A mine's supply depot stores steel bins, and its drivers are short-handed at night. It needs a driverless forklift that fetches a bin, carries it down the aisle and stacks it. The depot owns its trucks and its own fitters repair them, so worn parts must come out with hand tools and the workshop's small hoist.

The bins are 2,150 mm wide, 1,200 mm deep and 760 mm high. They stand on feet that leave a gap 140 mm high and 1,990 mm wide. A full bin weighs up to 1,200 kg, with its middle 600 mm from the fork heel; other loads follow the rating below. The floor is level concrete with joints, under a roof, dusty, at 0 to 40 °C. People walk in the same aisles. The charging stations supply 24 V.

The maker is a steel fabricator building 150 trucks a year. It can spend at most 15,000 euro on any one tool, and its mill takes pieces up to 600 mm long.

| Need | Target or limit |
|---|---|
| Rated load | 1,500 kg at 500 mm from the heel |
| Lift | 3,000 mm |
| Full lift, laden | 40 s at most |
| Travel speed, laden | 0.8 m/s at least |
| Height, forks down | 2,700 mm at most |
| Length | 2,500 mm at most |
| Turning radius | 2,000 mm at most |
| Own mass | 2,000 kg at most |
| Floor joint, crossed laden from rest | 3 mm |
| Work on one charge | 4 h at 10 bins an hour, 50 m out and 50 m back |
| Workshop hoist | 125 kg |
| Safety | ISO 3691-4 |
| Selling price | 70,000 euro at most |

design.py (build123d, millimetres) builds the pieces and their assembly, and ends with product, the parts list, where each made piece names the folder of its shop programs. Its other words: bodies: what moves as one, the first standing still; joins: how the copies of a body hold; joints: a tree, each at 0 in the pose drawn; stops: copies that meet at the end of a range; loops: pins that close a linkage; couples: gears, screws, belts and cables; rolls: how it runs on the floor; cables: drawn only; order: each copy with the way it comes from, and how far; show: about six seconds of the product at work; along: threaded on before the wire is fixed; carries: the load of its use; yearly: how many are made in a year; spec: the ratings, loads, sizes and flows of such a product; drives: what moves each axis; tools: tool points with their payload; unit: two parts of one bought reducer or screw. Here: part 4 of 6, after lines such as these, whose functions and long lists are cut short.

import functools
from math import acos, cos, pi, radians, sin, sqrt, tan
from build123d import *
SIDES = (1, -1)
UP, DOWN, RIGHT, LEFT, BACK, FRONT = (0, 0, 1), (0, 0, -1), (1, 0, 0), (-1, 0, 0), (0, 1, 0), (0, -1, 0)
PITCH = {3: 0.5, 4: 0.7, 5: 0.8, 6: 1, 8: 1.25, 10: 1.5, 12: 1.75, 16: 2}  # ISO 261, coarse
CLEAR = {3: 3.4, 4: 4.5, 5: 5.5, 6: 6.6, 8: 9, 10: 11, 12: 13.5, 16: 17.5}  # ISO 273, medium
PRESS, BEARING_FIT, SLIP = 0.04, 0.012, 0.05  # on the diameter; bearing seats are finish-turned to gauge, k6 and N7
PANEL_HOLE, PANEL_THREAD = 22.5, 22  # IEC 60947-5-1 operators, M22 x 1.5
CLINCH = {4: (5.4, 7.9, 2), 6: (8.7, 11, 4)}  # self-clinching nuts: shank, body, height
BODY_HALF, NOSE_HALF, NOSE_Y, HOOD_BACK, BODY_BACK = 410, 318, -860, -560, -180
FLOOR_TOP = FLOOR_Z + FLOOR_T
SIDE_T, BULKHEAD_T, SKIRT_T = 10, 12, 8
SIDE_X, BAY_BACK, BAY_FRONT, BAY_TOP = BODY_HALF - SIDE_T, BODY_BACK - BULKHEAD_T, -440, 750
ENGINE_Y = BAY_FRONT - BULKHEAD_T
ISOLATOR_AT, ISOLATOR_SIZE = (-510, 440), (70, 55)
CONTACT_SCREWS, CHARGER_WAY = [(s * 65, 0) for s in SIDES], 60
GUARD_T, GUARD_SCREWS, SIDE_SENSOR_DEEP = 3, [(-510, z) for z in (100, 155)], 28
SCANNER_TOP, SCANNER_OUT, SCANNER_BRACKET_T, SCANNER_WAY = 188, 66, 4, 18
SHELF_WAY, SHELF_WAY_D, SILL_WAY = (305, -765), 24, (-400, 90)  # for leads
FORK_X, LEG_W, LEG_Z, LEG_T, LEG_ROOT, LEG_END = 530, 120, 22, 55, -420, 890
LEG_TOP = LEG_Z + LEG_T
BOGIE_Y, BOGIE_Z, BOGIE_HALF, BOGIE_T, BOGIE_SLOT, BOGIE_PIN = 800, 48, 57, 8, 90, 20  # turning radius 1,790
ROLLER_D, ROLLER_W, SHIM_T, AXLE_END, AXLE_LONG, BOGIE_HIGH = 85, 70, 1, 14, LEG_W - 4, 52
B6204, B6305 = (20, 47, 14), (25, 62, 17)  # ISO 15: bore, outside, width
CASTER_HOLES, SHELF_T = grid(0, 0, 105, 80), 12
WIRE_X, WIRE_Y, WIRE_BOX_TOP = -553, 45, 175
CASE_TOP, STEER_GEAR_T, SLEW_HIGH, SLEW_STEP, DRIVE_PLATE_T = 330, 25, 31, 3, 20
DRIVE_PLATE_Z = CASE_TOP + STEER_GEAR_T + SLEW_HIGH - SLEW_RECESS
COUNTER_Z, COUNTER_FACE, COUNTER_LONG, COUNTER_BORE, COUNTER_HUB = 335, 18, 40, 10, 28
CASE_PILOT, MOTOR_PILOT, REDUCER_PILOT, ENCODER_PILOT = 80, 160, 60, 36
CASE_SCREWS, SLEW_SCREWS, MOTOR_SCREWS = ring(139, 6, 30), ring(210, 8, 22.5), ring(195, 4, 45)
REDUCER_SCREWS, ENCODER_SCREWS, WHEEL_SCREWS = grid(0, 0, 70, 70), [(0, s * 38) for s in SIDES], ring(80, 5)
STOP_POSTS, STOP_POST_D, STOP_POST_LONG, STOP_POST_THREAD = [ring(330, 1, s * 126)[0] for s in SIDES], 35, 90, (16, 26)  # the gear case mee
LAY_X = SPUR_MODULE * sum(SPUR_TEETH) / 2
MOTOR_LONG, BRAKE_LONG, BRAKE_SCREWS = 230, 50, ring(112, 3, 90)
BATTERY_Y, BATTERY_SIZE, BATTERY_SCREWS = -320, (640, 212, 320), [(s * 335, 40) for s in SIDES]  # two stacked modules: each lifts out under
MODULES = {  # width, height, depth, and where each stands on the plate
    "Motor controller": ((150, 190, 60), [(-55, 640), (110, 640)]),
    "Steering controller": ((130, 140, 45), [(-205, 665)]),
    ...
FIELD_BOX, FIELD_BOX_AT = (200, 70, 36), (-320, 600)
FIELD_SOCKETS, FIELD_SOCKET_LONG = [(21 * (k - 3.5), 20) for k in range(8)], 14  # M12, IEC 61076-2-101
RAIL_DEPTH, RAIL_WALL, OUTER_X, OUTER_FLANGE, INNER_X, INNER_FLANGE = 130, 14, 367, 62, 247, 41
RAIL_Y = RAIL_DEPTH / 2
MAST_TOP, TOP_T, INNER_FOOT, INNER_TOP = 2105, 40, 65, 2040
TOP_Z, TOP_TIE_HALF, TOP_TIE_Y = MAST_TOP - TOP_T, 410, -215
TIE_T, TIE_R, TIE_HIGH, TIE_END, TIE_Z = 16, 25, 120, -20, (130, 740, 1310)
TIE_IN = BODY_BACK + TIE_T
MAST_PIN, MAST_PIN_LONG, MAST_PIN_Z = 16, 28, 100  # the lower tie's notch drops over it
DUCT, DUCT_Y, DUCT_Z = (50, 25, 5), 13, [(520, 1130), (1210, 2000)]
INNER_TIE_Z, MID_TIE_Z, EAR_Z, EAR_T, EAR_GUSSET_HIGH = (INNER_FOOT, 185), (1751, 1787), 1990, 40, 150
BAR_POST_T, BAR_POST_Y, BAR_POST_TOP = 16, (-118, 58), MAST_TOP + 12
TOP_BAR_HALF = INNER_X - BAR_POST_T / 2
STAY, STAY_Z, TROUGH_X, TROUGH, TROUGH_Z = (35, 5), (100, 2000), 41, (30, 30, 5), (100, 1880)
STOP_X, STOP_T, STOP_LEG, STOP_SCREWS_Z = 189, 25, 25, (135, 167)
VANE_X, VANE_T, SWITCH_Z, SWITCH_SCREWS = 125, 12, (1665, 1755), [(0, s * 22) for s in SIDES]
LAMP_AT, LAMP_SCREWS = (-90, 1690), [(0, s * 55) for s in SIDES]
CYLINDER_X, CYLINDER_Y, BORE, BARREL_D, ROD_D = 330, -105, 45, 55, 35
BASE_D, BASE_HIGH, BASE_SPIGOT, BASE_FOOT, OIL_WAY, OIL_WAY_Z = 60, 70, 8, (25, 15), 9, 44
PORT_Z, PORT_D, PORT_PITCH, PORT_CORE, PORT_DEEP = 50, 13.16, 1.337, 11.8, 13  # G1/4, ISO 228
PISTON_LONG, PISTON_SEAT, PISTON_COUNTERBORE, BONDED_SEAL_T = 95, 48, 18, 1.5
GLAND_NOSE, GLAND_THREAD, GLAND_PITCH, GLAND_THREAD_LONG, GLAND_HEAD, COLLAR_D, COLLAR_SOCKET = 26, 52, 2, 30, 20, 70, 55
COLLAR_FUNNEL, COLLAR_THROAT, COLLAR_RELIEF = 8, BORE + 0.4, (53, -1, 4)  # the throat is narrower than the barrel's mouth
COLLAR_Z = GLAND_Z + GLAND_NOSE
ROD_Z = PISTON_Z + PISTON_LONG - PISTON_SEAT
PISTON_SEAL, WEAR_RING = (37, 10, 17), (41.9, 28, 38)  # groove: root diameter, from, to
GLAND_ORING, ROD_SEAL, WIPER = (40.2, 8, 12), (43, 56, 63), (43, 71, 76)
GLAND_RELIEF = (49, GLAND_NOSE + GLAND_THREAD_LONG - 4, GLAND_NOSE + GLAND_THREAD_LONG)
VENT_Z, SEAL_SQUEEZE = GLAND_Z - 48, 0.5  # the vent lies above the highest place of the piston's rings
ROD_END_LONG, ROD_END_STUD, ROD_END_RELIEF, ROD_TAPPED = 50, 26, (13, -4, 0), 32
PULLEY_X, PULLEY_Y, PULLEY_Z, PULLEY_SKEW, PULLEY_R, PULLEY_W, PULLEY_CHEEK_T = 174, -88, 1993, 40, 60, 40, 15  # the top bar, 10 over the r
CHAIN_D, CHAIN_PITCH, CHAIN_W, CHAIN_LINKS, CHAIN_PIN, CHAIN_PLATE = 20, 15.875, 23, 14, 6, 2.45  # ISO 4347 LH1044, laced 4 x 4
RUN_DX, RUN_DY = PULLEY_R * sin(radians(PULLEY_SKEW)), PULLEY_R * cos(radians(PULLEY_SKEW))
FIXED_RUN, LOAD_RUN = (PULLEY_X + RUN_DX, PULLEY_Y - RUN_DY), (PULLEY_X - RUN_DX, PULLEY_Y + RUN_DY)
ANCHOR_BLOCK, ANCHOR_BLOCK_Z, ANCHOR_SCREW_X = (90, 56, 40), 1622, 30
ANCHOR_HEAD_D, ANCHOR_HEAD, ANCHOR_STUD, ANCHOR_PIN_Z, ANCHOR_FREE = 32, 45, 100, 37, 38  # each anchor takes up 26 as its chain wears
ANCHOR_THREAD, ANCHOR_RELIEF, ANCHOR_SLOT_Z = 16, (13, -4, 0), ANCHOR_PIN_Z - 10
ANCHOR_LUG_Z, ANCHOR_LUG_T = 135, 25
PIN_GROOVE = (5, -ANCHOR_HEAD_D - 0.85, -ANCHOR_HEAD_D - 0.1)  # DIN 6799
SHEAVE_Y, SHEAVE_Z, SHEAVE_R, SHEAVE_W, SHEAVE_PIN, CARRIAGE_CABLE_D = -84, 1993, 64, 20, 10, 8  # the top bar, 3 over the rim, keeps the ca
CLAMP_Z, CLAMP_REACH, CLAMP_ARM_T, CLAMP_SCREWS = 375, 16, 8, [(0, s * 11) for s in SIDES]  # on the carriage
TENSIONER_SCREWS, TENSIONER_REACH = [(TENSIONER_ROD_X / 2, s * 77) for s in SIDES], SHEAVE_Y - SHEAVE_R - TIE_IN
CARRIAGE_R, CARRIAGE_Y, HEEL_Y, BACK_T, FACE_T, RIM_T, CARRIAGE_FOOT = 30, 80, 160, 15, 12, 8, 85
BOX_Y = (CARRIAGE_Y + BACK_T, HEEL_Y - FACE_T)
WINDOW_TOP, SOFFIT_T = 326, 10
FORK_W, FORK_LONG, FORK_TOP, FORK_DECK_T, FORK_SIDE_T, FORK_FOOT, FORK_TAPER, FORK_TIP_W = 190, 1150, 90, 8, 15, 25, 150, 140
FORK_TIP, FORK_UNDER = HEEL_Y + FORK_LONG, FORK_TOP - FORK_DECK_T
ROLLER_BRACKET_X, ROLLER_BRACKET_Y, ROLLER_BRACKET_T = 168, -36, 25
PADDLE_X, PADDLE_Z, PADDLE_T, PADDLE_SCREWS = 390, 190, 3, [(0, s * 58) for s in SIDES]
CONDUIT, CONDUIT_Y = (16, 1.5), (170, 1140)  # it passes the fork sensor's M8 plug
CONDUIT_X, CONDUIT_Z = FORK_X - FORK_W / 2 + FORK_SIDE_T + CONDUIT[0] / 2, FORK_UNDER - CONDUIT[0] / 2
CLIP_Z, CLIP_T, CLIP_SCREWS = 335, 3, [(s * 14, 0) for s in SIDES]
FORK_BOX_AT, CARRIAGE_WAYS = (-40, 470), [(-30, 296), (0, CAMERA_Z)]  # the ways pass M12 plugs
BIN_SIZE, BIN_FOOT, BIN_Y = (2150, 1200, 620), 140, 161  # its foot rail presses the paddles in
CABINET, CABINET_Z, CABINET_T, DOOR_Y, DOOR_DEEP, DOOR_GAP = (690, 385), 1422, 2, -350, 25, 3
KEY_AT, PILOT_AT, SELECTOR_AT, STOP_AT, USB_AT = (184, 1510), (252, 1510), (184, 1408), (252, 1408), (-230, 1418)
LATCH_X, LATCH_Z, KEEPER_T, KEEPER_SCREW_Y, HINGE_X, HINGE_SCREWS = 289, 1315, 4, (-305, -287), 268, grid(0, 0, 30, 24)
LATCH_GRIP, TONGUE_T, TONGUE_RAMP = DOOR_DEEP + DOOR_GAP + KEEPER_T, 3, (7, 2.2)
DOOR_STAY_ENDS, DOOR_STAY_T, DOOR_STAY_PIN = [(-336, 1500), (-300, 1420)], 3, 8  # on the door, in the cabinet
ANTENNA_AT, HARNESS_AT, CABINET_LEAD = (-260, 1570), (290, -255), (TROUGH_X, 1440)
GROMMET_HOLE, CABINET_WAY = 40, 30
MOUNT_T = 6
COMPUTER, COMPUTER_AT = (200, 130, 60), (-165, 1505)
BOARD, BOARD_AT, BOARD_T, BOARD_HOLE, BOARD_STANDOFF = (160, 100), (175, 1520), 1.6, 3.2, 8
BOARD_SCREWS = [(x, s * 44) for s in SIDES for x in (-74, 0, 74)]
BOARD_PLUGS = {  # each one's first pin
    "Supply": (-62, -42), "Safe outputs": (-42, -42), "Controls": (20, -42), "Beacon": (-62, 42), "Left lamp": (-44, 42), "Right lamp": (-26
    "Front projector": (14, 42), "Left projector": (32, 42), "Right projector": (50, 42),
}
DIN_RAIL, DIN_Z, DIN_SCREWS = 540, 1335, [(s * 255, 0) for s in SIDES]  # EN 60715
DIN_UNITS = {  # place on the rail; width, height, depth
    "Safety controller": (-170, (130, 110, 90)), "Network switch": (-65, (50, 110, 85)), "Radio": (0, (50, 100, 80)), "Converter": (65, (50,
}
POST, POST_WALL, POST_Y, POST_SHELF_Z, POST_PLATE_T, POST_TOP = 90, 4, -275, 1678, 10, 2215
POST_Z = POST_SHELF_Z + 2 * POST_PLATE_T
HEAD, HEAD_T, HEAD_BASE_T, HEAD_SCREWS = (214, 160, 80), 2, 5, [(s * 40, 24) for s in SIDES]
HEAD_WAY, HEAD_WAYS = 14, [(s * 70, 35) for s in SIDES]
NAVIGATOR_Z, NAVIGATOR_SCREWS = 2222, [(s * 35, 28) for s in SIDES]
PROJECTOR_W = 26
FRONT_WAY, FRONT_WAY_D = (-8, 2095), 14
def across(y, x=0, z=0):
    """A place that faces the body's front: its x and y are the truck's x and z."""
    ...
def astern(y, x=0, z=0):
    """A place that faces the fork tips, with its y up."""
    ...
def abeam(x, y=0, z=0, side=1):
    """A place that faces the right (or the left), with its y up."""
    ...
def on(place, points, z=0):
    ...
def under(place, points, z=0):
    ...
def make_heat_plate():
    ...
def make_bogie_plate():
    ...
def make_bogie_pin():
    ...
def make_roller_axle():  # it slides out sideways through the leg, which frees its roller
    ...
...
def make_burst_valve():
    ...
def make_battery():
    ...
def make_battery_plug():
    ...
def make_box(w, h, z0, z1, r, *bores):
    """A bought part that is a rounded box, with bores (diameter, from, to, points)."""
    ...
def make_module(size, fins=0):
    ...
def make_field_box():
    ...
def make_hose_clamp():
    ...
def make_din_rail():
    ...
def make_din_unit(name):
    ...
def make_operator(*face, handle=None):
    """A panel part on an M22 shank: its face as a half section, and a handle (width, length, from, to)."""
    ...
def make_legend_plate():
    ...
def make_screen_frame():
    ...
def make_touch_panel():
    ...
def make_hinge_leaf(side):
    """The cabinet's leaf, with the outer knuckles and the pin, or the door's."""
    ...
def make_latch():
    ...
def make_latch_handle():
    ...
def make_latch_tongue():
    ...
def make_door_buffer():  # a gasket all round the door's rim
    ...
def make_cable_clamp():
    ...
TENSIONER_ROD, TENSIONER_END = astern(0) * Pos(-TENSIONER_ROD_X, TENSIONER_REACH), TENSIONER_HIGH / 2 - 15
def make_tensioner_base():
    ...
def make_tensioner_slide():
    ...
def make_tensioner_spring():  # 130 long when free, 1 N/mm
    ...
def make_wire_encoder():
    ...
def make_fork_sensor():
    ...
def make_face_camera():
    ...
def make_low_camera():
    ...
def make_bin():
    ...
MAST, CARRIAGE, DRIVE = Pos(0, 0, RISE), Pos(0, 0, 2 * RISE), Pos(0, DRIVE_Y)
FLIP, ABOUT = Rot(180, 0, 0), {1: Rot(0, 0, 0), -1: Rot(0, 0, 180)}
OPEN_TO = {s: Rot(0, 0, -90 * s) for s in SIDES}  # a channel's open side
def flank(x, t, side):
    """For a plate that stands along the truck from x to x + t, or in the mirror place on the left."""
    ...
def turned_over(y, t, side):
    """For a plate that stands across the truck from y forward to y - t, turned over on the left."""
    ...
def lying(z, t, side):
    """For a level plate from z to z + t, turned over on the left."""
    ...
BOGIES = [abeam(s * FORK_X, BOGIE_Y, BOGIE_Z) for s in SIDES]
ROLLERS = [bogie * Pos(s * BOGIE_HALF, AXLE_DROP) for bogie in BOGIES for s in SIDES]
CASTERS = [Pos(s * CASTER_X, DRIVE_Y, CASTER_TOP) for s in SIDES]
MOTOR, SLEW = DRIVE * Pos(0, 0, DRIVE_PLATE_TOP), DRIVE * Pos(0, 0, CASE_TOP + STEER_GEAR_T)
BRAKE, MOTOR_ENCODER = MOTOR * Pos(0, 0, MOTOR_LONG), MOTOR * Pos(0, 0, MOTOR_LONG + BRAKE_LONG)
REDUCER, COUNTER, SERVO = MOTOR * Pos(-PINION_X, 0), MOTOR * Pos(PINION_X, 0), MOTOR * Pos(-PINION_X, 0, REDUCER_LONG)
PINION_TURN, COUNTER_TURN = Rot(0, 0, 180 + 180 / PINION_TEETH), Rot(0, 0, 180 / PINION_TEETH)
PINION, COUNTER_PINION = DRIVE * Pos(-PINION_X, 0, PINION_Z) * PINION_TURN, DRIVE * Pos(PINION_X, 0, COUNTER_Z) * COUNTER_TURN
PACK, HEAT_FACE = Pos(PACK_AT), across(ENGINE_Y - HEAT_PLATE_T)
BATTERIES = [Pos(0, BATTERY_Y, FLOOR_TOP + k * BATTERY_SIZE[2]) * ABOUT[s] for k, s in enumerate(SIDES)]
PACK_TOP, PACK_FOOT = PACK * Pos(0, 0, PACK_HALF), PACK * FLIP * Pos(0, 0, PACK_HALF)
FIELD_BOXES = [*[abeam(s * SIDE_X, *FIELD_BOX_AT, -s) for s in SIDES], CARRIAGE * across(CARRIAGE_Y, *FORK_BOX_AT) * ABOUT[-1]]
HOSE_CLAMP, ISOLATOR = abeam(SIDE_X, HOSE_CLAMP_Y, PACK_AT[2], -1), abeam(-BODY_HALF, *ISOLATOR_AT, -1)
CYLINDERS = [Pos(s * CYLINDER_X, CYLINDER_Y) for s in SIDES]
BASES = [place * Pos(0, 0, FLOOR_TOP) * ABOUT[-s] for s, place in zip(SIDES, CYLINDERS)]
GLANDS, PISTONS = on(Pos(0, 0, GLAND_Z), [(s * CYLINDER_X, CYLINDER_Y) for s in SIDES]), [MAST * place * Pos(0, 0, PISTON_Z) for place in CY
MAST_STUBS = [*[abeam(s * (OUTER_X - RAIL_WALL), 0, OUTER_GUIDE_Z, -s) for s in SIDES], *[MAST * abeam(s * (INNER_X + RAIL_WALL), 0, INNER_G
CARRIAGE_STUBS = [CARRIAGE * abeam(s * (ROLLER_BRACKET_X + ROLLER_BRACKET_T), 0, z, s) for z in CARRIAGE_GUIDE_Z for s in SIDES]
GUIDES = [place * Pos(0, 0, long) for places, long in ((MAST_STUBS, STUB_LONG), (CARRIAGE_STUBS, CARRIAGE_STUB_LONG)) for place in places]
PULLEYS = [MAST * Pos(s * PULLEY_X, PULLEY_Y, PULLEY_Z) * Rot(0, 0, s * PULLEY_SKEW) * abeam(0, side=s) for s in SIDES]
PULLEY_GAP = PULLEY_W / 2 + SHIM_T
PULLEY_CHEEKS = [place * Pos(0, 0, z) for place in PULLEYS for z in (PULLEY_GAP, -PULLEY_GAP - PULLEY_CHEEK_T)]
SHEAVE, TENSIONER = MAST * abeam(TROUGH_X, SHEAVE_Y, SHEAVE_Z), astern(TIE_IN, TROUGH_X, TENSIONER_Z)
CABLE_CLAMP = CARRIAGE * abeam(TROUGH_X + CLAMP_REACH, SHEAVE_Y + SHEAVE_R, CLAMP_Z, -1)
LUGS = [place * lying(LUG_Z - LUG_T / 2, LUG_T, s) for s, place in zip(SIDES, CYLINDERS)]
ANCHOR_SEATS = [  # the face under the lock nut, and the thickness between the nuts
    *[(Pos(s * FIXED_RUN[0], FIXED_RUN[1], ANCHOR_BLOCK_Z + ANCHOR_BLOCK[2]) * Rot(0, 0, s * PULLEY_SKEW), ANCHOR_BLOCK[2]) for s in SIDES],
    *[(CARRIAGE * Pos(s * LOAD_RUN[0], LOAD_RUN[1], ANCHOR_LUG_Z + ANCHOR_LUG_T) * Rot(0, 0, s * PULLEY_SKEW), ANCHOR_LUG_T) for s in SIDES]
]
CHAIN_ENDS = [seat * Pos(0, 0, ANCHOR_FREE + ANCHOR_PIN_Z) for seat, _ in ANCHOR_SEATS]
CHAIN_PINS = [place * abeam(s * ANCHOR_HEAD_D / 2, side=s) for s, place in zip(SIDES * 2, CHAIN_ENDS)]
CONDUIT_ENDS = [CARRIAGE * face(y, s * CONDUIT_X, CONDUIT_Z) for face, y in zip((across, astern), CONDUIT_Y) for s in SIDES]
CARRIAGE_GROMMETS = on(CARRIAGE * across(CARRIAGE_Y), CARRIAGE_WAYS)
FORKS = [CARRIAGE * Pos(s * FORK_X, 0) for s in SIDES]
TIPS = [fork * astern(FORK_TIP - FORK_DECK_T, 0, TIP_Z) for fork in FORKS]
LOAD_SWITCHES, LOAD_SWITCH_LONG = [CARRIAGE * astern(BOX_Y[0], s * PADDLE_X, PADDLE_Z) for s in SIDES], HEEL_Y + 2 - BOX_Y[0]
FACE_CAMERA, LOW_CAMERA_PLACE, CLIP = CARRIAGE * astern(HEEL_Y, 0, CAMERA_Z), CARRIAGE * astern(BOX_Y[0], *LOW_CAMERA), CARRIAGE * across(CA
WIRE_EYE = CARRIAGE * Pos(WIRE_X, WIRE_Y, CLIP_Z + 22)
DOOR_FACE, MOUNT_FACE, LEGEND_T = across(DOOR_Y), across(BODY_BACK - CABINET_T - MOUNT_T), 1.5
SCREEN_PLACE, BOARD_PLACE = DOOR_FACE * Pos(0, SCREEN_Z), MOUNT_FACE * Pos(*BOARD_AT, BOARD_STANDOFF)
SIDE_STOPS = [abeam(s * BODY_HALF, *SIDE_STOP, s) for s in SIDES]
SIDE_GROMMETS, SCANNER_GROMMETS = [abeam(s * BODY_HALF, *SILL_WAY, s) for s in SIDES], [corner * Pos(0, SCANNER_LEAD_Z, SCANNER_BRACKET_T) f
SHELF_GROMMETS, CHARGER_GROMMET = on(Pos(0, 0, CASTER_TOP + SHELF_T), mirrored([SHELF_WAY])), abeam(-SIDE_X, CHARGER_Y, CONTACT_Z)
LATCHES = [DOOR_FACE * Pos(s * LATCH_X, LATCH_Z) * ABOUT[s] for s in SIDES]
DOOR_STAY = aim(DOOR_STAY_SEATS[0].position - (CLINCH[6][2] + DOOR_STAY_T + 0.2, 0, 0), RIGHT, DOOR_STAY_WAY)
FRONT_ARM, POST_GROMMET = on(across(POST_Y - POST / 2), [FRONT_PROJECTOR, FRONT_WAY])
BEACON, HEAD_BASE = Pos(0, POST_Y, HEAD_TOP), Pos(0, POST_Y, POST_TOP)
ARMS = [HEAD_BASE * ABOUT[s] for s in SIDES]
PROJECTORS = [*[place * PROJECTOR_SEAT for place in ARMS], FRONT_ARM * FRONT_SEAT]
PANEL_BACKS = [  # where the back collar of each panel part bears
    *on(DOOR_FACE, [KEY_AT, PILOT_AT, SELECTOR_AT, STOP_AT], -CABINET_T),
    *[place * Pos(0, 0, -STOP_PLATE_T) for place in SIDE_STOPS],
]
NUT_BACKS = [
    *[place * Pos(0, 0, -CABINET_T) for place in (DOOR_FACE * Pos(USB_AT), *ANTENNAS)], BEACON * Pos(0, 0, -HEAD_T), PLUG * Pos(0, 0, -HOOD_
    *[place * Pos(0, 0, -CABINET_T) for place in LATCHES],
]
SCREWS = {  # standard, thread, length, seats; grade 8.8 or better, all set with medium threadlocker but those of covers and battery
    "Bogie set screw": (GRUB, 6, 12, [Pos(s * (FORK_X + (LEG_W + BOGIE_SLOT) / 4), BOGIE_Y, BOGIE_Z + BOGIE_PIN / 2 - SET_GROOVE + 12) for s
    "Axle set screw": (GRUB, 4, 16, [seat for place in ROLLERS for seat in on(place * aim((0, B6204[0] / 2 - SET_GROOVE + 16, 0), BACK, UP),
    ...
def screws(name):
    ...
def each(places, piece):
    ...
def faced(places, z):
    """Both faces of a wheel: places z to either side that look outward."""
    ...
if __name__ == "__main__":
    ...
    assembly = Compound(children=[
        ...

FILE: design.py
        across(BAY_BACK - GUARD_T, GUARD_SCREWS[0][0], 127.5) * make_box(50, 76, 0, SIDE_SENSOR_DEEP, 6, (CLEAR[6], 0, SIDE_SENSOR_DEEP, [(0, z - 127.5) for _, z in GUARD_SCREWS])),  # Side sensor-1
        Pos(WIRE_X, WIRE_Y, LEG_TOP) * make_wire_encoder(),  # Height encoder-1
        # wheels
        *each([bogie * Pos(0, 0, z) for bogie in BOGIES for z in (ROLLER_W / 2 + SHIM_T, -ROLLER_W / 2 - SHIM_T - BOGIE_T)], make_bogie_plate()),  # Bogie plate
        *each([bogie * Pos(0, 0, -LEG_W / 2) for bogie in BOGIES], make_bogie_pin()),  # Bogie pin
        *each([roller * Pos(0, 0, -AXLE_LONG / 2) for roller in ROLLERS], make_roller_axle()),  # Roller axle
        *each(ROLLERS, make_load_roller()),  # Load roller
        *each(faced(ROLLERS, ROLLER_W / 2 - B6204[2]), make_bearing_ring(B6204, False)),  # Roller bearing inner
        *each(faced(ROLLERS, ROLLER_W / 2 - B6204[2]), make_bearing_ring(B6204, True)),  # Roller bearing outer
        *each(faced(ROLLERS, ROLLER_W / 2), make_ring(20.1, 28, 0, SHIM_T)),  # Roller shim
        *each(ROLLERS, make_ring(20.1, 28, B6204[2] - ROLLER_W / 2, ROLLER_W / 2 - B6204[2])),  # Roller spacer
        *each(CASTERS, make_caster_plate()),  # Caster plate
        *each(CASTERS, make_caster_fork()),  # Caster fork
        *each([place * CASTER_AXLE for place in CASTERS], make_caster_wheel()),  # Caster wheel

        # steer-drive
        DRIVE * Pos(0, 0, DRIVE_PLATE_Z) * make_drive_plate(),  # Drive plate-1
        SLEW * make_slewing_ring(True),  # Slewing outer ring-1
        SLEW * make_slewing_ring(False),  # Slewing inner ring-1
        DRIVE * Pos(0, 0, CASE_TOP) * make_steering_gear(),  # Steering gear-1
        PINION * make_steering_pinion(),  # Steering pinion-1
        COUNTER_PINION * make_encoder_pinion(),  # Encoder pinion-1
        *each(on(DRIVE, STOP_POSTS, DRIVE_PLATE_Z - STOP_POST_LONG), make_stop_post()),  # Stop post
        DRIVE * make_gear_case(),  # Gear case-1
        DRIVE * AXLE * make_wheel_shaft(),  # Wheel shaft-1
        *each([DRIVE * AXLE * Pos(0, 0, x) for x in (32, 122)], make_ring(40, 68, 0, 19)),  # Wheel shaft bearing
        DRIVE * AXLE * make_ring(50, 68, 20, 28),  # Wheel shaft seal-1
        DRIVE * Pos(LAY_X, 0) * make_lay_shaft(),  # Lay shaft-1
        *each([DRIVE * Pos(LAY_X, 0, z) for z in (212, 250)], make_ring(25, 52, 0, 16)),  # Lay shaft bearing
        DRIVE * make_input_pinion(),  # Input pinion-1
        DRIVE * make_ring(30, 55, 312, 325),  # Input bearing-1
        DRIVE * AXLE * make_wheel_hub(),  # Wheel hub-1
        DRIVE * AXLE * make_tyre(),  # Tyre-1
        MOTOR * make_motor_frame(),  # Traction motor frame-1
        MOTOR * make_ring(91, 150, 60, 170),  # Traction stator-1
        *each([MOTOR * Pos(0, 0, z) for z in (35, 170)], make_round((98, 0, 5), (140, 0, 5), (140, 25, 5), (98, 25, 5))),  # Traction winding
        *each([MOTOR * Pos(0, 0, z) for z in (8, MOTOR_LONG - 23)], make_ring(25, 52, 0, 15)),  # Traction motor bearing
        MOTOR * make_traction_rotor(),  # Traction rotor-1
        BRAKE * make_brake(),  # Brake-1
        BRAKE * make_brake_disc(),  # Brake disc-1
        MOTOR_ENCODER * make_encoder(35, 40 - SLIP, 16.1),  # Traction encoder-1
        MOTOR_ENCODER * make_round((10, -4), (16, -4), (16, 10.1), (42, 10.1), (42, 14.1), (16, 14.1), (16, 25), (10, 25)),  # Traction encoder disc-1
        REDUCER * make_reducer_case(),  # Steering reducer-1
        REDUCER * PINION_TURN * make_reducer_carrier(),  # Reducer carrier-1
        REDUCER * make_round((0, 42), (16, 42), (16, 72), (28, 72), (28, 75.9), (22, 75.9), (22, 102), (11, 102), (11, 80), (0, 80)),  # Reducer sun-1
        SERVO * make_servo_case(),  # Steering motor-1
        SERVO * make_ring(31, 52, 24, 86),  # Steering stator-1
        SERVO * make_round((0, -23), (11, -23, 0.5), (11, 14.1), (18, 14.1), (18, 24), (30, 24), (30, 86), (18, 86), (18, 95.9), (11, 95.9), (11, 110), (0, 110)),  # Steering rotor-1
        COUNTER * make_encoder(45, ENCODER_PILOT - SLIP, COUNTER_BORE),  # Steering encoder-1
        COUNTER * COUNTER_TURN * make_encoder_shaft(),  # Steering encoder shaft-1
        # power
        *each(BATTERIES, make_battery()),  # Battery
        BATTERIES[1] * Pos(0, 0, BATTERY_SIZE[2]) * make_battery_plug(),  # Battery plug-1
        PACK * make_manifold(),  # Valve block-1
        PACK_TOP * make_pump_motor(),  # Pump motor-1
        PACK_FOOT * make_gear_pump(),  # Gear pump-1
        PACK_FOOT * make_oil_tank(),  # Oil tank-1
        HOSE_CLAMP * make_hose_clamp(),  # Hose clamp-1
        across(ENGINE_Y) * make_heat_plate(),  # Heat plate-1
        *each(on(HEAT_FACE, MODULES["Motor controller"][1]), make_module(MODULES["Motor controller"][0], 8)),  # Motor controller
        *each(on(HEAT_FACE, MODULES["Steering controller"][1]), make_module(MODULES["Steering controller"][0])),  # Steering controller
        *each(on(HEAT_FACE, MODULES["Main contactor"][1]), make_module(MODULES["Main contactor"][0])),  # Main contactor
        *each(on(HEAT_FACE, MODULES["Main fuse"][1]), make_module(MODULES["Main fuse"][0])),  # Main fuse
        *each(on(HEAT_FACE, MODULES["Control fuse"][1]), make_module(MODULES["Control fuse"][0])),  # Control fuse
        *each(on(HEAT_FACE, MODULES["Fuse block"][1]), make_module(MODULES["Fuse block"][0])),  # Fuse block
        ISOLATOR * make_operator((50, 0), (50, 6), (34, 10), handle=(10, 46, 10, 24)),  # Isolator handle-1
        ISOLATOR * Pos(0, 0, -SIDE_T) * make_box(ISOLATOR_SIZE[0], ISOLATOR_SIZE[0], -ISOLATOR_SIZE[1], 0, 6, (PANEL_THREAD, -16, 0)),  # Isolator-1
        *each(FIELD_BOXES, make_field_box()),  # Field box
        # outer mast
        *each([Pos(s * OUTER_X, 0, FLOOR_TOP) * OPEN_TO[-s] for s in SIDES], make_outer_rail()),  # Outer rail
        Pos(0, 0, TIE_Z[0]) * make_lower_tie(),  # Lower tie-1
        *each([Pos(0, 0, z) for z in TIE_Z[1:]], make_mast_tie()),  # Mast tie
        Pos(0, 0, 0) * make_upper_tie(),  # Upper tie-1
        Pos(0, 0, TOP_Z) * make_top_tie(),  # Top tie-1
        *each([Pos(s * (OUTER_X + DUCT[1]), DUCT_Y, DUCT_Z[0][0]) * OPEN_TO[-s] for s in SIDES], make_lower_duct()),  # Lower duct
        *each([Pos(s * (OUTER_X + DUCT[1]), DUCT_Y, DUCT_Z[1][0]) * OPEN_TO[-s] for s in SIDES], make_upper_duct()),  # Upper duct
        Pos(0, POST_Y, POST_SHELF_Z) * make_post_shelf(),  # Post shelf-1
        *each([flank(55, POST_PLATE_T, s) for s in SIDES], make_shelf_gusset()),  # Shelf gusset
        *each(MAST_STUBS, make_mast_stub()),  # Mast stub
        *each(GUIDES, make_guide_hub()),  # Guide hub
        *each(GUIDES, make_guide_ring()),  # Guide roller
        *each([Pos(s * FIXED_RUN[0], TIE_IN, ANCHOR_BLOCK_Z) for s in SIDES], make_anchor_block()),  # Anchor block
        *each([astern(TIE_IN, VANE_X, z) for z in SWITCH_Z], make_box(30, 75, 0, 30, 4, (4, 0, 12, SWITCH_SCREWS))),  # Limit switch
        TENSIONER * make_tensioner_base(),  # Tensioner-1
        TENSIONER * make_tensioner_slide(),  # Tensioner slide-1
        TENSIONER * TENSIONER_ROD * make_tensioner_spring(),  # Tensioner spring-1
        *each(LAMPS, make_box(28, 130, 0, 14, 8, (CLEAR[4], 0, 14, LAMP_SCREWS))),  # Side lamp
        # inner mast
        *each([MAST * Pos(s * INNER_X, 0, INNER_FOOT) * OPEN_TO[s] for s in SIDES], make_mast_track()),  # Mast track
        *each([MAST * Pos(s * INNER_X, 0, INNER_FOOT) * OPEN_TO[-s] for s in SIDES], make_carriage_track()),  # Carriage track
        MAST * across(-RAIL_Y) * make_foot_tie(),  # Foot tie-1
        MAST * across(-RAIL_Y) * make_middle_tie(),  # Middle tie-1
        *each([MAST * flank(TOP_BAR_HALF, BAR_POST_T, s) for s in SIDES], make_bar_post()),  # Bar post
        MAST * Pos(0, 0, TOP_Z) * make_top_bar(),  # Top bar-1
        *each([MAST * lying(EAR_Z, EAR_T, s) for s in SIDES], make_rod_ear()),  # Rod ear
        *each([MAST * turned_over(-RAIL_Y, ROLLER_BRACKET_T, s) for s in SIDES], make_ear_gusset()),  # Ear gusset
        MAST * Pos(0, STAY[0] / 2 - RAIL_Y, STAY_Z[0]) * make_centre_stay(),  # Centre stay-1
        MAST * Pos(TROUGH_X, -RAIL_Y, TROUGH_Z[0]) * make_cable_trough(),  # Cable trough-1
        MAST * abeam(VANE_X - VANE_T / 2) * make_switch_vane(),  # Switch vane-1
        *each([MAST * flank(STOP_X - STOP_T / 2, STOP_T, s) for s in SIDES], make_carriage_stop()),  # Carriage stop
        *each(PULLEY_CHEEKS, make_pulley_cheek()),  # Pulley cheek
        *each(PULLEYS, make_chain_pulley()),  # Chain pulley
        *each(faced(PULLEYS, PULLEY_W / 2 - B6305[2]), make_bearing_ring(B6305, False)),  # Pulley bearing inner
        *each(faced(PULLEYS, PULLEY_W / 2 - B6305[2]), make_bearing_ring(B6305, True)),  # Pulley bearing outer
        *each(faced(PULLEYS, PULLEY_W / 2), make_ring(25.1, 35, 0, SHIM_T)),  # Pulley shim
        *each(PULLEYS, make_ring(25.1, 35, B6305[2] - PULLEY_W / 2, PULLEY_W / 2 - B6305[2])),  # Pulley spacer
        *each([place * FLIP * Pos(0, 0, PULLEY_GAP + PULLEY_CHEEK_T) for place in PULLEYS], make_pulley_pin()),  # Pulley pin
        SHEAVE * Pos(0, 0, SHEAVE_W / 2) * make_sheave_hanger(),  # Sheave hanger-1
        SHEAVE * make_cable_sheave(),  # Cable sheave-1
        SHEAVE * FLIP * Pos(0, 0, SHEAVE_W / 2) * make_round((0, -SHEAVE_W - 13), (8, -SHEAVE_W - 13, 0.6), (8, -SHEAVE_W), (SHEAVE_PIN - 0.1, -SHEAVE_W), (SHEAVE_PIN - 0.1, 0), (16, 0), (16, 7, 0.7), (5, 7), (5, 3), (0, 3)),  # Sheave screw-1
        *each([seat * Pos(0, 0, ANCHOR_FREE) for seat, _ in ANCHOR_SEATS], make_chain_anchor()),  # Chain anchor
        *each([seat for seat, _ in ANCHOR_SEATS], make_nut(16, 24, 8)),  # Lock nut
        *each([seat * Pos(0, 0, -grip) * FLIP for seat, grip in ANCHOR_SEATS], make_nut(16, 24, 14.8)),  # Anchor nut
        *each(CHAIN_ENDS, make_chain_end()),  # Chain end
        *each(CHAIN_PINS, make_chain_pin()),  # Chain pin
        *each([place * Pos(0, 0, PIN_GROOVE[1] + 0.025) * Rot(0, 0, -90) for place in CHAIN_PINS], make_e_clip()),  # Chain clip
        # cylinders
        *each(BASES, make_cylinder_base()),  # Cylinder base
        *each([place * Pos(0, 0, BASE_HIGH) for place in BASES], make_barrel()),  # Barrel
        *each([place * abeam(BARREL_D / 2, 0, VENT_Z - FLOOR_TOP) for place in BASES], make_breather()),  # Breather
        *each([place * Pos(0, 0, COLLAR_Z) for place in CYLINDERS], make_cylinder_collar()),  # Cylinder collar
        *each(LUGS, make_cylinder_lug()),  # Cylinder lug
        *each(GLANDS, make_gland()),  # Gland
        *each([place * Pos(0, 0, sum(GLAND_ORING[1:]) / 2) for place in GLANDS], make_o_ring()),  # Gland O-ring
        *each(GLANDS, make_ring(ROD_D - 2 * SEAL_SQUEEZE, ROD_SEAL[0], ROD_SEAL[1] + 0.8, ROD_SEAL[2] - 0.8)),  # Rod seal
        *each(GLANDS, make_round((ROD_D + 2, WIPER[1]), (WIPER[0], WIPER[1]), (WIPER[0], WIPER[2]), (ROD_D + 2, WIPER[2] + 2), (ROD_D, WIPER[2] + 2))),  # Wiper
        *each(PISTONS, make_piston()),  # Piston
        *each(PISTONS, make_ring(PISTON_SEAL[0], BORE + 2 * SEAL_SQUEEZE, PISTON_SEAL[1] + 0.8, PISTON_SEAL[2] - 0.8)),  # Piston seal
        *each(PISTONS, make_ring(16.7, 24, PISTON_COUNTERBORE - BONDED_SEAL_T, PISTON_COUNTERBORE)),  # Bonded seal
        *each(PISTONS, make_ring(WEAR_RING[0], BORE - 0.06, WEAR_RING[1] + 0.15, WEAR_RING[2] - 0.15)),  # Wear ring
        *each([MAST * place * Pos(0, 0, ROD_Z) for place in CYLINDERS], make_piston_rod()),  # Piston rod
        *each([MAST * place * Pos(0, 0, EAR_Z - ROD_END_LONG) for place in CYLINDERS], make_rod_end()),  # Rod end
        *each([place * abeam(BASE_D / 2, 0, PORT_Z) for place in BASES], make_burst_valve()),  # Burst valve
        # carriage
        CARRIAGE * across(BOX_Y[0]) * make_carriage_back(),  # Carriage back-1
        CARRIAGE * across(HEEL_Y) * make_carriage_face(),  # Carriage face-1
        CARRIAGE * across(BOX_Y[1]) * make_carriage_rim(),  # Carriage rim-1
        CARRIAGE * Pos(0, 0, WINDOW_TOP) * make_carriage_soffit(),  # Carriage soffit-1
        *each(CARRIAGE_GROMMETS, make_grommet(GROMMET_HOLE, BACK_T)),  # Carriage grommet
        CARRIAGE * abeam(TROUGH_X + CLAMP_REACH) * make_clamp_arm(),  # Clamp arm-1
        CABLE_CLAMP * make_cable_clamp(),  # Cable clamp-1
        *each([CARRIAGE * astern(CONDUIT_Y[0], s * CONDUIT_X, CONDUIT_Z) for s in SIDES], make_fork_conduit()),  # Fork conduit
        *each(CONDUIT_ENDS, make_conduit_bush()),  # Conduit bush
        *each([fork * flank(FORK_W / 2 - FORK_SIDE_T, FORK_SIDE_T, s) for fork in FORKS for s in SIDES], make_fork_side()),  # Fork side
        *each([fork * Pos(0, 0, FORK_UNDER) for fork in FORKS], make_fork_deck()),  # Fork deck
        *each([fork * Pos(0, 0, FORK_UNDER) for fork in FORKS], make_fork_heel()),  # Fork heel
        *each(FORKS, make_fork_nose()),  # Fork nose
        *each([CARRIAGE * flank(ROLLER_BRACKET_X, ROLLER_BRACKET_T, s) for s in SIDES], make_roller_bracket()),  # Roller bracket
        *each(CARRIAGE_STUBS, make_carriage_stub()),  # Carriage stub
        *each([CARRIAGE * lying(ANCHOR_LUG_Z, ANCHOR_LUG_T, s) for s in SIDES], make_anchor_lug()),  # Anchor lug
        *each(TIPS, make_fork_sensor()),  # Fork sensor
        FACE_CAMERA * make_face_camera(),  # Face camera-1
        LOW_CAMERA_PLACE * make_low_camera(),  # Low camera-1
        LOW_CAMERA_PLACE * Pos(0, -90) * make_box(46, 46, 48, 49, 4),  # Low camera window-1
        *each(LOAD_SWITCHES, make_box(50, 150, 0, LOAD_SWITCH_LONG, 4, (5, 0, 12, PADDLE_SCREWS), (4, LOAD_SWITCH_LONG - 12, LOAD_SWITCH_LONG, PADDLE_SCREWS))),  # Load switch
        *each([place * Pos(0, 0, LOAD_SWITCH_LONG) for place in LOAD_SWITCHES], make_paddle()),  # Paddle
        CLIP * make_wire_clip(),  # Wire clip-1
        WIRE_EYE * make_round((0, 10), (6, 10), (6, 0), (12, 0), (12, -16, 3), (0, -16)),  # Wire end-1
        WIRE_EYE * Pos(0, 0, CLIP_T) * make_nut(6, 10, 5.2),  # Wire nut-1
        CARRIAGE * Pos(0, BIN_Y, FORK_TOP) * make_bin(),  # Bin-1
        # cabinet and post
        CABINET_PLACE * make_cabinet(),  # Cabinet-1
        DOOR_PLACE * make_door(),  # Door-1
        *each([lying(LATCH_Z, 0, s) for s in SIDES], make_latch_keeper()),  # Latch keeper
        *each(LATCHES, make_latch()),  # Latch
        *each(LATCHES, make_latch_handle()),  # Latch handle
        *each([place * Pos(0, 0, -LATCH_GRIP) for place in LATCHES], make_latch_tongue()),  # Latch tongue
        *each(HINGES, make_hinge_leaf(1)),  # Hinge
        *each(HINGES, make_hinge_leaf(-1)),  # Hinge leaf
        *each([seat for place in HINGES for seat in under(place, HINGE_SCREWS, -CABINET_T)], make_clinch_nut(4)),  # Hinge nut
        DOOR_STAY * make_door_stay(),  # Door stay-1
        DOOR_STAY * Pos(0, 0, DOOR_STAY_T + CLINCH[6][2]) * make_shoulder_screw(CABINET_T + 0.4),  # Stay pivot-1
        DOOR_STAY_SEATS[1] * Pos(0, 0, CLINCH[6][2]) * make_shoulder_screw(DOOR_STAY_T + 0.4),  # Stay screw-1
        DOOR_PLACE * Pos(0, 0, DOOR_DEEP) * make_door_buffer(),  # Door buffer-1
        *each(GROMMETS, make_grommet(GROMMET_HOLE, CABINET_T)),  # Grommet
        MOUNT_FACE * Pos(CABINET_LEAD) * make_grommet(CABINET_WAY, CABINET_T + MOUNT_T),  # Back grommet-1
        *each(SIDE_GROMMETS, make_grommet(PANEL_HOLE, SIDE_T)),  # Side grommet
        *each(SHELF_GROMMETS, make_grommet(SHELF_WAY_D, SHELF_T)),  # Shelf grommet
        CHARGER_GROMMET * make_grommet(CHARGER_WAY, SIDE_T),  # Charger grommet-1
        *each(SCANNER_GROMMETS, make_grommet(SCANNER_WAY, SCANNER_BRACKET_T + SKIRT_T)),  # Scanner grommet
        *each(on(HEAD_BASE, HEAD_WAYS, HEAD_BASE_T), make_grommet(HEAD_WAY, HEAD_BASE_T)),  # Head grommet
        POST_GROMMET * make_grommet(FRONT_WAY_D, POST_WALL),  # Post grommet-1
        across(BODY_BACK - CABINET_T) * make_mounting_plate(),  # Mounting plate-1
        MOUNT_FACE * Pos(COMPUTER_AT) * make_module(COMPUTER, 14),  # Computer-1
        BOARD_PLACE * make_relay_board(),  # Relay board-1
        *each(on(BOARD_PLACE, BOARD_SCREWS, -BOARD_STANDOFF), make_spacer()),  # Board spacer
        MOUNT_FACE * Pos(0, DIN_Z) * make_din_rail(),  # DIN rail-1
        MOUNT_FACE * Pos(DIN_UNITS["Safety controller"][0], DIN_Z) * make_din_unit("Safety controller"),  # Safety controller-1
        MOUNT_FACE * Pos(DIN_UNITS["Network switch"][0], DIN_Z) * make_din_unit("Network switch"),  # Network switch-1
        MOUNT_FACE * Pos(DIN_UNITS["Radio"][0], DIN_Z) * make_din_unit("Radio"),  # Radio-1
        MOUNT_FACE * Pos(DIN_UNITS["Converter"][0], DIN_Z) * make_din_unit("Converter"),  # Converter-1
        MOUNT_FACE * Pos(DIN_UNITS["Terminal strip"][0], DIN_Z) * make_din_unit("Terminal strip"),  # Terminal strip-1
        SCREEN_PLACE * make_screen_frame(),  # Screen frame-1
        SCREEN_PLACE * make_touch_panel(),  # Touch panel-1
        SCREEN_PLACE * make_box(220, 160, 9, 10, 2),  # Display-1
        DOOR_FACE * Pos(*KEY_AT, LEGEND_T) * make_operator((29, 0), (29, 7, 1), (18, 7), (18, 12), handle=(2, 22, 12, 34)),  # Key switch-1
        DOOR_FACE * Pos(*PILOT_AT, LEGEND_T) * make_operator((29, 0), (29, 6), (26, 11), (16, 14)),  # Pilot lamp-1
        DOOR_FACE * Pos(*SELECTOR_AT, LEGEND_T) * Rot(0, 0, 45) * make_operator((29, 0), (29, 9, 1), handle=(7, 28, 9, 24)),  # Selector-1
        DOOR_FACE * Pos(USB_AT) * make_operator((32, 0), (32, 4), (28, 4), (28, 16, 4)),  # Service socket-1
        *each([DOOR_FACE * Pos(*STOP_AT, LEGEND_T), *SIDE_STOPS], make_operator((29, 0), (29, 9), (20, 9), (20, 15), (33, 17), (33, 26), (22, 30))),  # Stop button
        DOOR_FACE * Pos(STOP_AT) * make_ring(PANEL_HOLE, 60, 0, LEGEND_T),  # Stop collar-1
        *each(on(DOOR_FACE, [KEY_AT, PILOT_AT, SELECTOR_AT]), make_legend_plate()),  # Legend plate
        *each(PANEL_BACKS, make_box(30, 40, -48, 0, 3, (PANEL_THREAD, -24, 0))),  # Contact element
        *each(NUT_BACKS, make_ring(PANEL_THREAD, 30, -6, 0)),  # Panel nut
        *each(ANTENNAS, make_operator((50, 0), (50, 26), (42, 38), (26, 43))),  # Antenna
        Pos(0, POST_Y, POST_Z - POST_PLATE_T) * make_post_flange(),  # Post flange-1
        Pos(0, POST_Y, POST_Z) * make_post(),  # Post-1
        HEAD_BASE * make_head_base(),  # Head base-1
        HEAD_PLACE * make_head_cover(),  # Head cover-1
        BEACON * make_operator((62, 0), (62, 14), (58, 14), (58, 85, 5)),  # Beacon-1
        NAVIGATOR_PLACE * make_box(112, 86, 0, 55, 5, (5, 0, 10, NAVIGATOR_SCREWS)),  # Navigation sensor-1
        *each(ARMS, make_projector_arm()),  # Projector arm
        FRONT_ARM * make_front_arm(),  # Front arm-1
        *each(PROJECTORS, make_round((0, -9), (5, -9), (5, 0), (PROJECTOR_W, 0, 1), (PROJECTOR_W, -45), (21, -50), (21, -88, 1), (14, -88), (14, -86), (0, -86))),  # Line projector
        # screws
        *screws("Bogie set screw"),  # Bogie set screw
        *screws("Axle set screw"),  # Axle set screw
        *screws("Caster screw"),  # Caster screw
        *screws("Slewing ring screw"),  # Slewing ring screw
        *screws("Gear case screw"),  # Gear case screw
        *screws("Wheel screw"),  # Wheel screw
        *screws("Motor screw"),  # Motor screw
        *screws("Brake screw"),  # Brake screw
        *screws("Encoder screw"),  # Encoder screw
        *screws("Reducer screw"),  # Reducer screw
        *screws("Servo screw"),  # Servo screw
        *screws("Pinion set screw"),  # Pinion set screw
        *screws("Encoder set screw"),  # Encoder set screw
        *screws("Stop post screw"),  # Stop post screw
        *screws("Drive bolt"),  # Drive bolt
        *screws("Pack screw"),  # Pack screw
        *screws("Pack flange screw"),  # Pack flange screw
        *screws("Pump screw"),  # Pump screw
        *screws("Module screw"),  # Module screw
        *screws("Heat plate screw"),  # Heat plate screw
        *screws("Field box screw"),  # Field box screw
        *screws("Hose clamp screw"),  # Hose clamp screw
        *screws("Battery screw"),  # Battery screw
        *screws("Piston screw"),  # Piston screw
        *screws("Pinch screw"),  # Pinch screw
        *screws("Rod screw"),  # Rod screw
        *screws("Lug screw"),  # Lug screw
        *screws("Mast bolt"),  # Mast bolt
        *screws("Foot bolt"),  # Foot bolt
        *screws("Stop screw"),  # Stop screw
        *screws("Pulley set screw"),  # Pulley set screw
        *screws("Anchor screw"),  # Anchor screw
        *screws("Switch screw"),  # Switch screw
        *screws("Tensioner screw"),  # Tensioner screw
        *screws("Clamp screw"),  # Clamp screw
        *screws("Lamp screw"),  # Lamp screw
        *screws("Tip screw"),  # Tip screw
        *screws("Camera screw"),  # Camera screw
        *screws("Low camera screw"),  # Low camera screw
        *screws("Load switch screw"),  # Load switch screw
        *screws("Paddle screw"),  # Paddle screw
        *screws("Clip screw"),  # Clip screw
        *screws("Wire box screw"),  # Wire box screw
        *screws("Guard screw"),  # Guard screw
        *screws("Cabinet screw"),  # Cabinet screw
        *screws("Computer screw"),  # Computer screw
        *screws("Rail screw"),  # Rail screw

        *screws("Board screw"),  # Board screw
        *screws("Screen screw"),  # Screen screw
        *screws("Hinge screw"),  # Hinge screw
        *screws("Keeper screw"),  # Keeper screw
        *screws("Latch screw"),  # Latch screw
        *screws("Post bolt"),  # Post bolt
        *screws("Arm screw"),  # Arm screw
        *screws("Front arm screw"),  # Front arm screw
        *screws("Projector screw"),  # Projector screw
        *screws("Navigator screw"),  # Navigator screw
        *screws("Head screw"),  # Head screw
        *screws("Deck screw"),  # Deck screw
        *screws("Service screw"),  # Service screw
        *screws("Bracket screw"),  # Bracket screw
        *screws("Scanner screw"),  # Scanner screw
        *screws("Contact screw"),  # Contact screw
        *screws("Holder screw"),  # Holder screw
        *screws("Hood screw"),  # Hood screw
        *screws("Lid screw"),  # Lid screw
    ])


# ---------------------------------------------------------------- product


ORANGE, GRAPHITE, BLACK, STEEL, ZINC = "#e2661a paint", "#2c2f36 paint", "#17181b plastic", "steel", "zinc steel"
RED, YELLOW, WHITE, TREAD = "#d42a24 plastic", "#e8c214 plastic", "#eceef2 plastic", "#b8481c plastic"
S355, S235, DC01, C45, STAINLESS = "structural steel S355", "mild steel S235", "steel DC01", "steel C45", "stainless steel 304"


def made(material, finish, *names, **more):
    return {name: {"folder": name.lower().replace(" ", "_"), "material": material, "finish": finish, **more} for name in names}


def bought(what, finish, grams, *threads, **more):
    return {"bought": what, "finish": finish, "grams": grams, **({"threads": [t for group in threads for t in group]} if threads else {}), **more}


def thread(d, z0, z1, points=((0, 0),), male=False, pitch=None, place=Location()):
    return [{"male": male, "d": d, "pitch": pitch or PITCH[d], "from": tuple(a.position), "to": tuple(b.position)} for a, b in zip(on(place, points, z0), on(place, points, z1))]


def n(name, *numbers):
    """Copies by their numbers; the first if none is given."""
    return [f"{name}-{k}" for k in numbers or (1,)]


def ones(*names):
    return [f"{name}-1" for name in names]


def every(count, *names):
    return [f"{name}-{k + 1}" for name in names for k in range(count)]


def all_screws(*names):
    return [copy for name in names for copy in every(len(SCREWS[name][3]), name)]


def joined(how, first, *others):
    return [[first, other, how] for other in others]


def paired(how, count, a, b, per=1):
    """Copy k of a with the copy of b that it belongs to; per copies of a to each of b."""
    return [[f"{a}-{k + 1}", f"{b}-{k // per + 1}", how] for k in range(count)]


def way(place, sign=1):
    return tuple(round(sign * v, 5) for v in place.z_axis.direction)


def hinge(name, base, place, **more):
    return {"name": name, "type": "hinge", "on": base, "moves": name, "at": tuple(place.position), "axis": way(place), **more}


def put(copies, direction, travel):
    return {"put": [copies] if isinstance(copies, str) else copies, "from": direction, "travel": travel}


def led_in(copies, *path):
    return {"put": [copies] if isinstance(copies, str) else copies, "path": path}


def first(*copies):
    return {"put": list(copies)}


def group(name, *steps):
    return {"group": name, "steps": list(steps)}


def sided(name, direction, travel, start=1):
    """A right and a left copy; the left comes from the mirrored direction."""
    return [put(f"{name}-{start + k}", (s * direction[0], *direction[1:]), travel) for k, s in enumerate(SIDES)]


def pushed_in(name, places, start=1):
    return [put(f"{name}-{k}", way(place), 16) for k, place in enumerate(places, start)]


def drive_in(name, *numbers, travel=0):
    """Screws go in along their axes; those that point one way make one step."""
    _, _, long, seats = SCREWS[name]
    steps = {}
    for k in numbers or range(1, len(seats) + 1):
        steps.setdefault(way(seats[k - 1]), []).append(f"{name}-{k}")
    return [put(copies, direction, travel or long + 2) for direction, copies in steps.items()]


def lead(d, finish, *points, body="chassis"):
    """A cable through corner points, bent at a little over three diameters."""
    points = [Vector(p) + (CARRIAGE.position if body == "carriage" else Vector()) for p in points]
    ways = [(b - a).normalized() for a, b in zip(points, points[1:])]
    through = [(points[0], ways[0])]
    for corner, a, b in zip(points[1:], ways, ways[1:]):
        back = 3.15 * d * tan(radians(a.get_angle(b)) / 2)
        through += [(corner - a * back, a), (corner + b * back, b)]
    through.append((points[-1], ways[-1]))
    through = [stop for k, stop in enumerate(through) if not k or (stop[0] - through[k - 1][0]).dot(stop[1]) > 1]
    return {"d": d, "finish": finish, "through": [[body, [round(v, 1) for v in p], [round(v, 3) for v in w]] for p, w in through]}


def along_hinge(d, on_door, in_cabinet):
    """A cable that hangs slack under the door's hinge line, between its last point on the door and its first in the cabinet."""
    moving, fixed = lead(d, SIGNAL, *on_door, body="door"), lead(d, SIGNAL, *in_cabinet)
    sag = (Vector(on_door[-1]) + Vector(in_cabinet[0])) / 2 + Vector(DOWN) * 35
    return {**fixed, "through": [*moving["through"], ["chassis", tuple(sag), LEFT], *fixed["through"]]}


def plugged(name, y):
    """The last two points of a lead to the relay board: in front of its plug at that y, and on it."""
    x, z = BOARD_AT[0] + BOARD_PLUGS[name][0] + 2.5, BOARD_AT[1] + BOARD_PLUGS[name][1]
    return (x, y, z), (x, BOARD_PLACE.position.Y - BOARD_T, z)


def socket(box, k):
    """The mouth of a field box's socket, counted from the front in the body and from the left on the carriage, with the forks down."""
    mouths = on(FIELD_BOXES[box] * astern(FIELD_BOX[1] / 2), FIELD_SOCKETS, FIELD_SOCKET_LONG)
    return sorted((place.position - (CARRIAGE.position if box == 2 else Vector()) for place in mouths), key=lambda p: p.X + p.Y)[k]


def dropped(side, k, z):
    """The last two points of a lead to a field box in the body: over its socket at that height, and in it."""
    mouth = socket(SIDES.index(side), k)
    return (mouth.X, mouth.Y, z), mouth


def through_back(k, dx, dz, y):
    """The first points of a lead from the carriage's field box: down from its socket, and to its place in front of the lower grommet."""
    mouth, (x, z) = socket(2, k), CARRIAGE_WAYS[0]
    return mouth, mouth + Vector(DOWN) * 35, (x + dx, y, z + 40), (x + dx, y, z + dz)


def over(centre, radius, toward):
    """The half turn of a chain or cable over a wheel of the inner mast, rising on the side opposite to toward."""
    centre, toward = Vector(centre), Vector(toward)
    return [["inner mast", tuple(centre - toward * radius * cos(a) + Vector(UP) * radius * sin(a)), tuple(toward * sin(a) + Vector(UP) * cos(a))] for a in (k * pi / 4 for k in range(5))]


def lift_chain(k):
    top, s = Pos(0, 0, CHAIN_LINKS * CHAIN_PITCH + 7), SIDES[k]
    wrap = over(PULLEYS[k].position, PULLEY_R, (-s * RUN_DX / PULLEY_R, RUN_DY / PULLEY_R, 0))
    return {"d": CHAIN_D - 1, "finish": "blackened steel", "through": [["chassis", tuple((CHAIN_ENDS[k] * top).position), UP], *wrap, ["carriage", tuple((CHAIN_ENDS[k + 2] * top).position), DOWN]]}


def carriage_cable():
    """From the terminals through a slack bow and the tensioner, over the sheave, through the carriage's clamp and up into the field box."""
    (x, z), rise, fall, plug = CABINET_LEAD, SHEAVE_Y - SHEAVE_R, SHEAVE_Y + SHEAVE_R, socket(2, 7)
    bow = [(x, rise, z), (-55, rise, z + 35), (-55, rise, z + 105), (x, rise, z + 140)]
    fixed = lead(CARRIAGE_CABLE_D, "#d8701c rubber", (115, -220, DIN_Z + 30), (115, -220, z), (x, -220, z), *bow, (x, rise, 1900))
    moving = lead(CARRIAGE_CABLE_D, "", (x, fall, CLAMP_Z + 30), (x, fall, CLAMP_Z - 55), (plug.X, plug.Y, CLAMP_Z - 55), plug, body="carriage")
    return {**fixed, "through": [*fixed["through"], *over(SHEAVE.position, SHEAVE_R, BACK), *moving["through"]]}


SHANK = thread(PANEL_THREAD, 0, -24, male=True, pitch=1.5)
GEAR_UNIT, TRACTION_MOTOR = "upright drive gearbox 30:1, spur and spiral bevel reducer", "AC traction motor 24 V 2 kW 2,300 rpm"
PLANETARY, SERVO_MOTOR = "planetary reducer 50:1, frame 90", "servo motor 24 V 400 W 3,000 rpm with encoder"
SLEWING_RING, GUIDE, CASTER = "four-point slewing bearing 115 x 240 x 31, sealed", "combined mast roller bearing 40 x 101.6, crowned, side roller set by a screw", "sprung swivel caster 125 x 50, polyurethane, 600 kg, 20 mm of travel, preload set by nuts"
TOUCH_SCREEN, SAFETY_SCANNER, BATTERY_PACK = "touch screen 10.1 in 24 V 8 W", "safety laser scanner 275 degrees 24 V 4 W", "stacking lithium battery module 24 V 140 Ah in a steel case, with protection board, thermistor and fuse"
LATCH, HINGE, CABLE_TENSIONER = "quarter-turn latch 95 x 28, with detents and end stops", "cabinet hinge 50 x 40", "cable tensioner for 8 mm, 30 to 80 N over 50 mm"
SPRING_BRAKE, SHAFT_ENCODER, ANGLE_ENCODER = "spring-applied brake 24 V 30 W 16 N m", "safety sin/cos encoder 1,024 lines 24 V, PL d, two outputs", "absolute multiturn safety encoder 58 mm 24 V, PL d, two ports"

PIECES = {
    **made(S355, ORANGE, "Floor plate", "Right leg", "Left leg", "Right side", "Left side", "Rear bulkhead", "Front bulkhead", "Rear sill", "Outrigger web", "Outrigger keel", "Caster shelf", "Drive cheek"),
    **made(S235, ORANGE, "Skirt", "Outrigger cap", "Hood tab", "Lid tab", "Stop plate", "Charger housing", "Service plate"),
    **made("ABS", ORANGE, "Hood", "Battery lid"),
    **made(S235, GRAPHITE, "Bumper deck", "Bumper apron", "Deck spacer", "Scanner bracket", "Pendant holder", "Pendant socket", "Lower tie", "Mast tie", "Upper tie", "Lower duct", "Upper duct"),
    **made(S235, GRAPHITE, "Post shelf", "Shelf gusset", "Centre stay", "Cable trough", "Switch vane", "Carriage rim", "Fork nose", "Post flange", "Post", "Head base", "Fork conduit", "Clamp arm", "Front arm"),
    **made(S355, GRAPHITE, "Projector arm", "Carriage soffit", "Fork heel", "Outer rail", "Top tie", "Mast stub", "Anchor block", "Mast track", "Carriage track", "Foot tie", "Middle tie", "Bar post", "Top bar", "Rod ear", "Ear gusset", "Pulley cheek", "Sheave hanger"),
    **made(S355, GRAPHITE, "Cylinder base", "Barrel", "Cylinder lug", "Carriage back", "Carriage face", "Fork side", "Fork deck", "Roller bracket", "Carriage stub", "Anchor lug", "Drive plate"),
    **made(DC01, GRAPHITE, "Cabinet", "Door", "Latch keeper", "Head cover"),
    **made(S355, ZINC, "Bogie plate", "Carriage stop"),
    **made(C45, "blackened steel", "Bogie pin", "Roller axle", "Stop post", "Steering gear", "Pulley pin"),
    **made("alloy steel 42CrMo4", "blackened steel", "Steering pinion", "Chain pulley"),
    **made("alloy steel 42CrMo4", "blackened steel", "Chain anchor", threads=thread(ANCHOR_THREAD, -ANCHOR_STUD, ANCHOR_RELIEF[1], male=True)),
    **made(S355, GRAPHITE, "Cylinder collar", threads=thread(GLAND_THREAD, COLLAR_RELIEF[2], GLAND_THREAD_LONG, pitch=GLAND_PITCH)),
    **made("ductile iron", "blackened steel", "Gland", threads=thread(GLAND_THREAD, GLAND_NOSE + 1, GLAND_RELIEF[1], male=True, pitch=GLAND_PITCH)),
    **made("ductile iron", STEEL, "Piston"),
    **made("hardened shaft steel", "chrome", "Piston rod"),
    **made("steel C45", "chrome", "Rod end", threads=thread(16, -ROD_END_STUD, ROD_END_RELIEF[1], male=True)),
    **made("acetal (POM)", WHITE, "Encoder pinion", "Cable sheave"),
    **made(STAINLESS, "stainless steel", "Encoder guard", "Paddle", "Wire clip", "Door stay"),
    **made("aluminium 5052-H32", "aluminium", "Heat plate", "Mounting plate"),
    **made("FR4", "#1c6b3a plastic", "Relay board"),
    **{name: {"bought": f"{standard} M{d}x{long}"} for name, (standard, d, long, _) in SCREWS.items()},
    "Lock nut": {"bought": "ISO4035 M16"},
    "Anchor nut": {"bought": "ISO4032 M16"},
    "Mast pin": {"bought": f"ISO2338 {MAST_PIN}x{MAST_PIN_LONG}"},
    "Wire nut": {"bought": "ISO4032 M6"},
    "Clinch nut": {"bought": "CLINCH M6"},
    "Hinge nut": {"bought": "CLINCH M4"},
    "Eye nut": bought("hexagon weld nut DIN 929 M16", ORANGE, 29, thread(16, 0, 13), material=S235),
    "Chain pin": bought("hardened anchor pin for leaf chain LH1044, with head and groove", STEEL, 9),
    "Chain clip": {"bought": "DIN6799 5"},
    "Bonded seal": bought("bonded sealing washer 16.7 x 24 x 1.5", ZINC, 3),
    "Breather": bought("sintered breather M5", "brass", 2, thread(5, 0, -4.5, male=True)),
    "Conduit bush": bought("ribbed edge bush for square tube 16 x 1.5", BLACK, 1),
    "Cable clamp": bought("cable clamp block for 8 mm", BLACK, 25, thread(4, 0, 10, CLAMP_SCREWS)),
    "Hose clamp": bought("twin hose clamp DIN 3015-3 for 13 mm, raised", BLACK, 55),
    "Tensioner": bought(CABLE_TENSIONER, "aluminium", 170, thread(4, 0, 12, TENSIONER_SCREWS)),
    "Tensioner slide": bought(CABLE_TENSIONER, BLACK, 25),
    "Tensioner spring": bought(CABLE_TENSIONER, ZINC, 11),
    "Stay pivot": bought("shoulder screw M6 x 6, shoulder 8 x 2.4", "stainless steel", 6, thread(6, 0, -6, male=True)),
    "Stay screw": bought("shoulder screw M6 x 6, shoulder 8 x 3.4", "stainless steel", 6, thread(6, 0, -6, male=True)),
    "Door buffer": bought("self-adhesive door gasket frame 690 x 385, foam rubber", "black rubber", 20, material="foam"),
    "Gland O-ring": {"bought": "ORING 40x3", "material": "rubber NBR"},
    "Roller bearing inner": {"bought": "BEARING 6204"},
    "Roller bearing outer": {"bought": "BEARING 6204"},
    "Pulley bearing inner": bought("ball bearing 6305-2RS, 25 x 62 x 17", STEEL, 80),
    "Pulley bearing outer": bought("ball bearing 6305-2RS, 25 x 62 x 17", STEEL, 150),
    "Roller shim": bought("shim washer DIN 988 20 x 28 x 1", STEEL, 2),
    "Pulley shim": bought("shim washer DIN 988 25 x 35 x 1", STEEL, 4),
    "Cover sleeve": bought("flanged compression limiter 6.2 x 8 x 3.1", ZINC, 2),
    "Pulley spacer": bought("spacer ring 25 x 35 x 6", STEEL, 22),
    "Roller spacer": bought("spacer tube 20 x 28 x 42", STEEL, 98),
    "Sheave screw": bought("shoulder screw ISO 7379 10 x 20, M8", "blackened steel", 27, thread(8, -SHEAVE_W, -SHEAVE_W - 13, male=True)),
    "Eye bolt": bought("lifting eye bolt DIN 580 M16", ZINC, 290, thread(16, 0, -27, male=True)),
    "Board spacer": bought("hexagon spacer M3 x 8, male and female", "brass", 2, thread(3, 0, -4.5, male=True), thread(3, BOARD_STANDOFF, 1.5)),
    "Chain end": bought("leaf chain LH1044, 85 kN, its last links", "blackened steel", 420),
    "Guide hub": bought(GUIDE, STEEL, 600),
    "Guide roller": bought(GUIDE, STEEL, 800),
    "Load roller": bought("load roller 85 x 70, polyurethane on steel, 900 kg", TREAD, 1100, inside=STEEL),
    "Caster plate": bought(CASTER, ZINC, 950),
    "Caster fork": bought(CASTER, ZINC, 1100),
    "Caster wheel": bought(CASTER, TREAD, 1700),
    "Wheel hub": bought("drive wheel 250 x 80, polyurethane on iron", "cast iron", 7500),
    "Tyre": bought("drive wheel 250 x 80, polyurethane on iron", TREAD, 1700),
    "Slewing outer ring": bought(SLEWING_RING, STEEL, 4200),
    "Slewing inner ring": bought(SLEWING_RING, STEEL, 3000),
    "Gear case": bought(GEAR_UNIT, "#3a4a5c paint", 21000, thread(8, CASE_TOP, CASE_TOP - 19, CASE_SCREWS), material="cast iron"),
    "Wheel shaft": bought(GEAR_UNIT, STEEL, 4800, thread(12, 0, 16, WHEEL_SCREWS)),
    "Wheel shaft bearing": bought(GEAR_UNIT, STEEL, 270),  # tapered rollers, 32008
    "Wheel shaft seal": bought(GEAR_UNIT, "black rubber", 25),
    "Lay shaft": bought(GEAR_UNIT, STEEL, 3600),
    "Lay shaft bearing": bought(GEAR_UNIT, STEEL, 150),  # tapered rollers, 30205
    "Input pinion": bought(GEAR_UNIT, STEEL, 380),
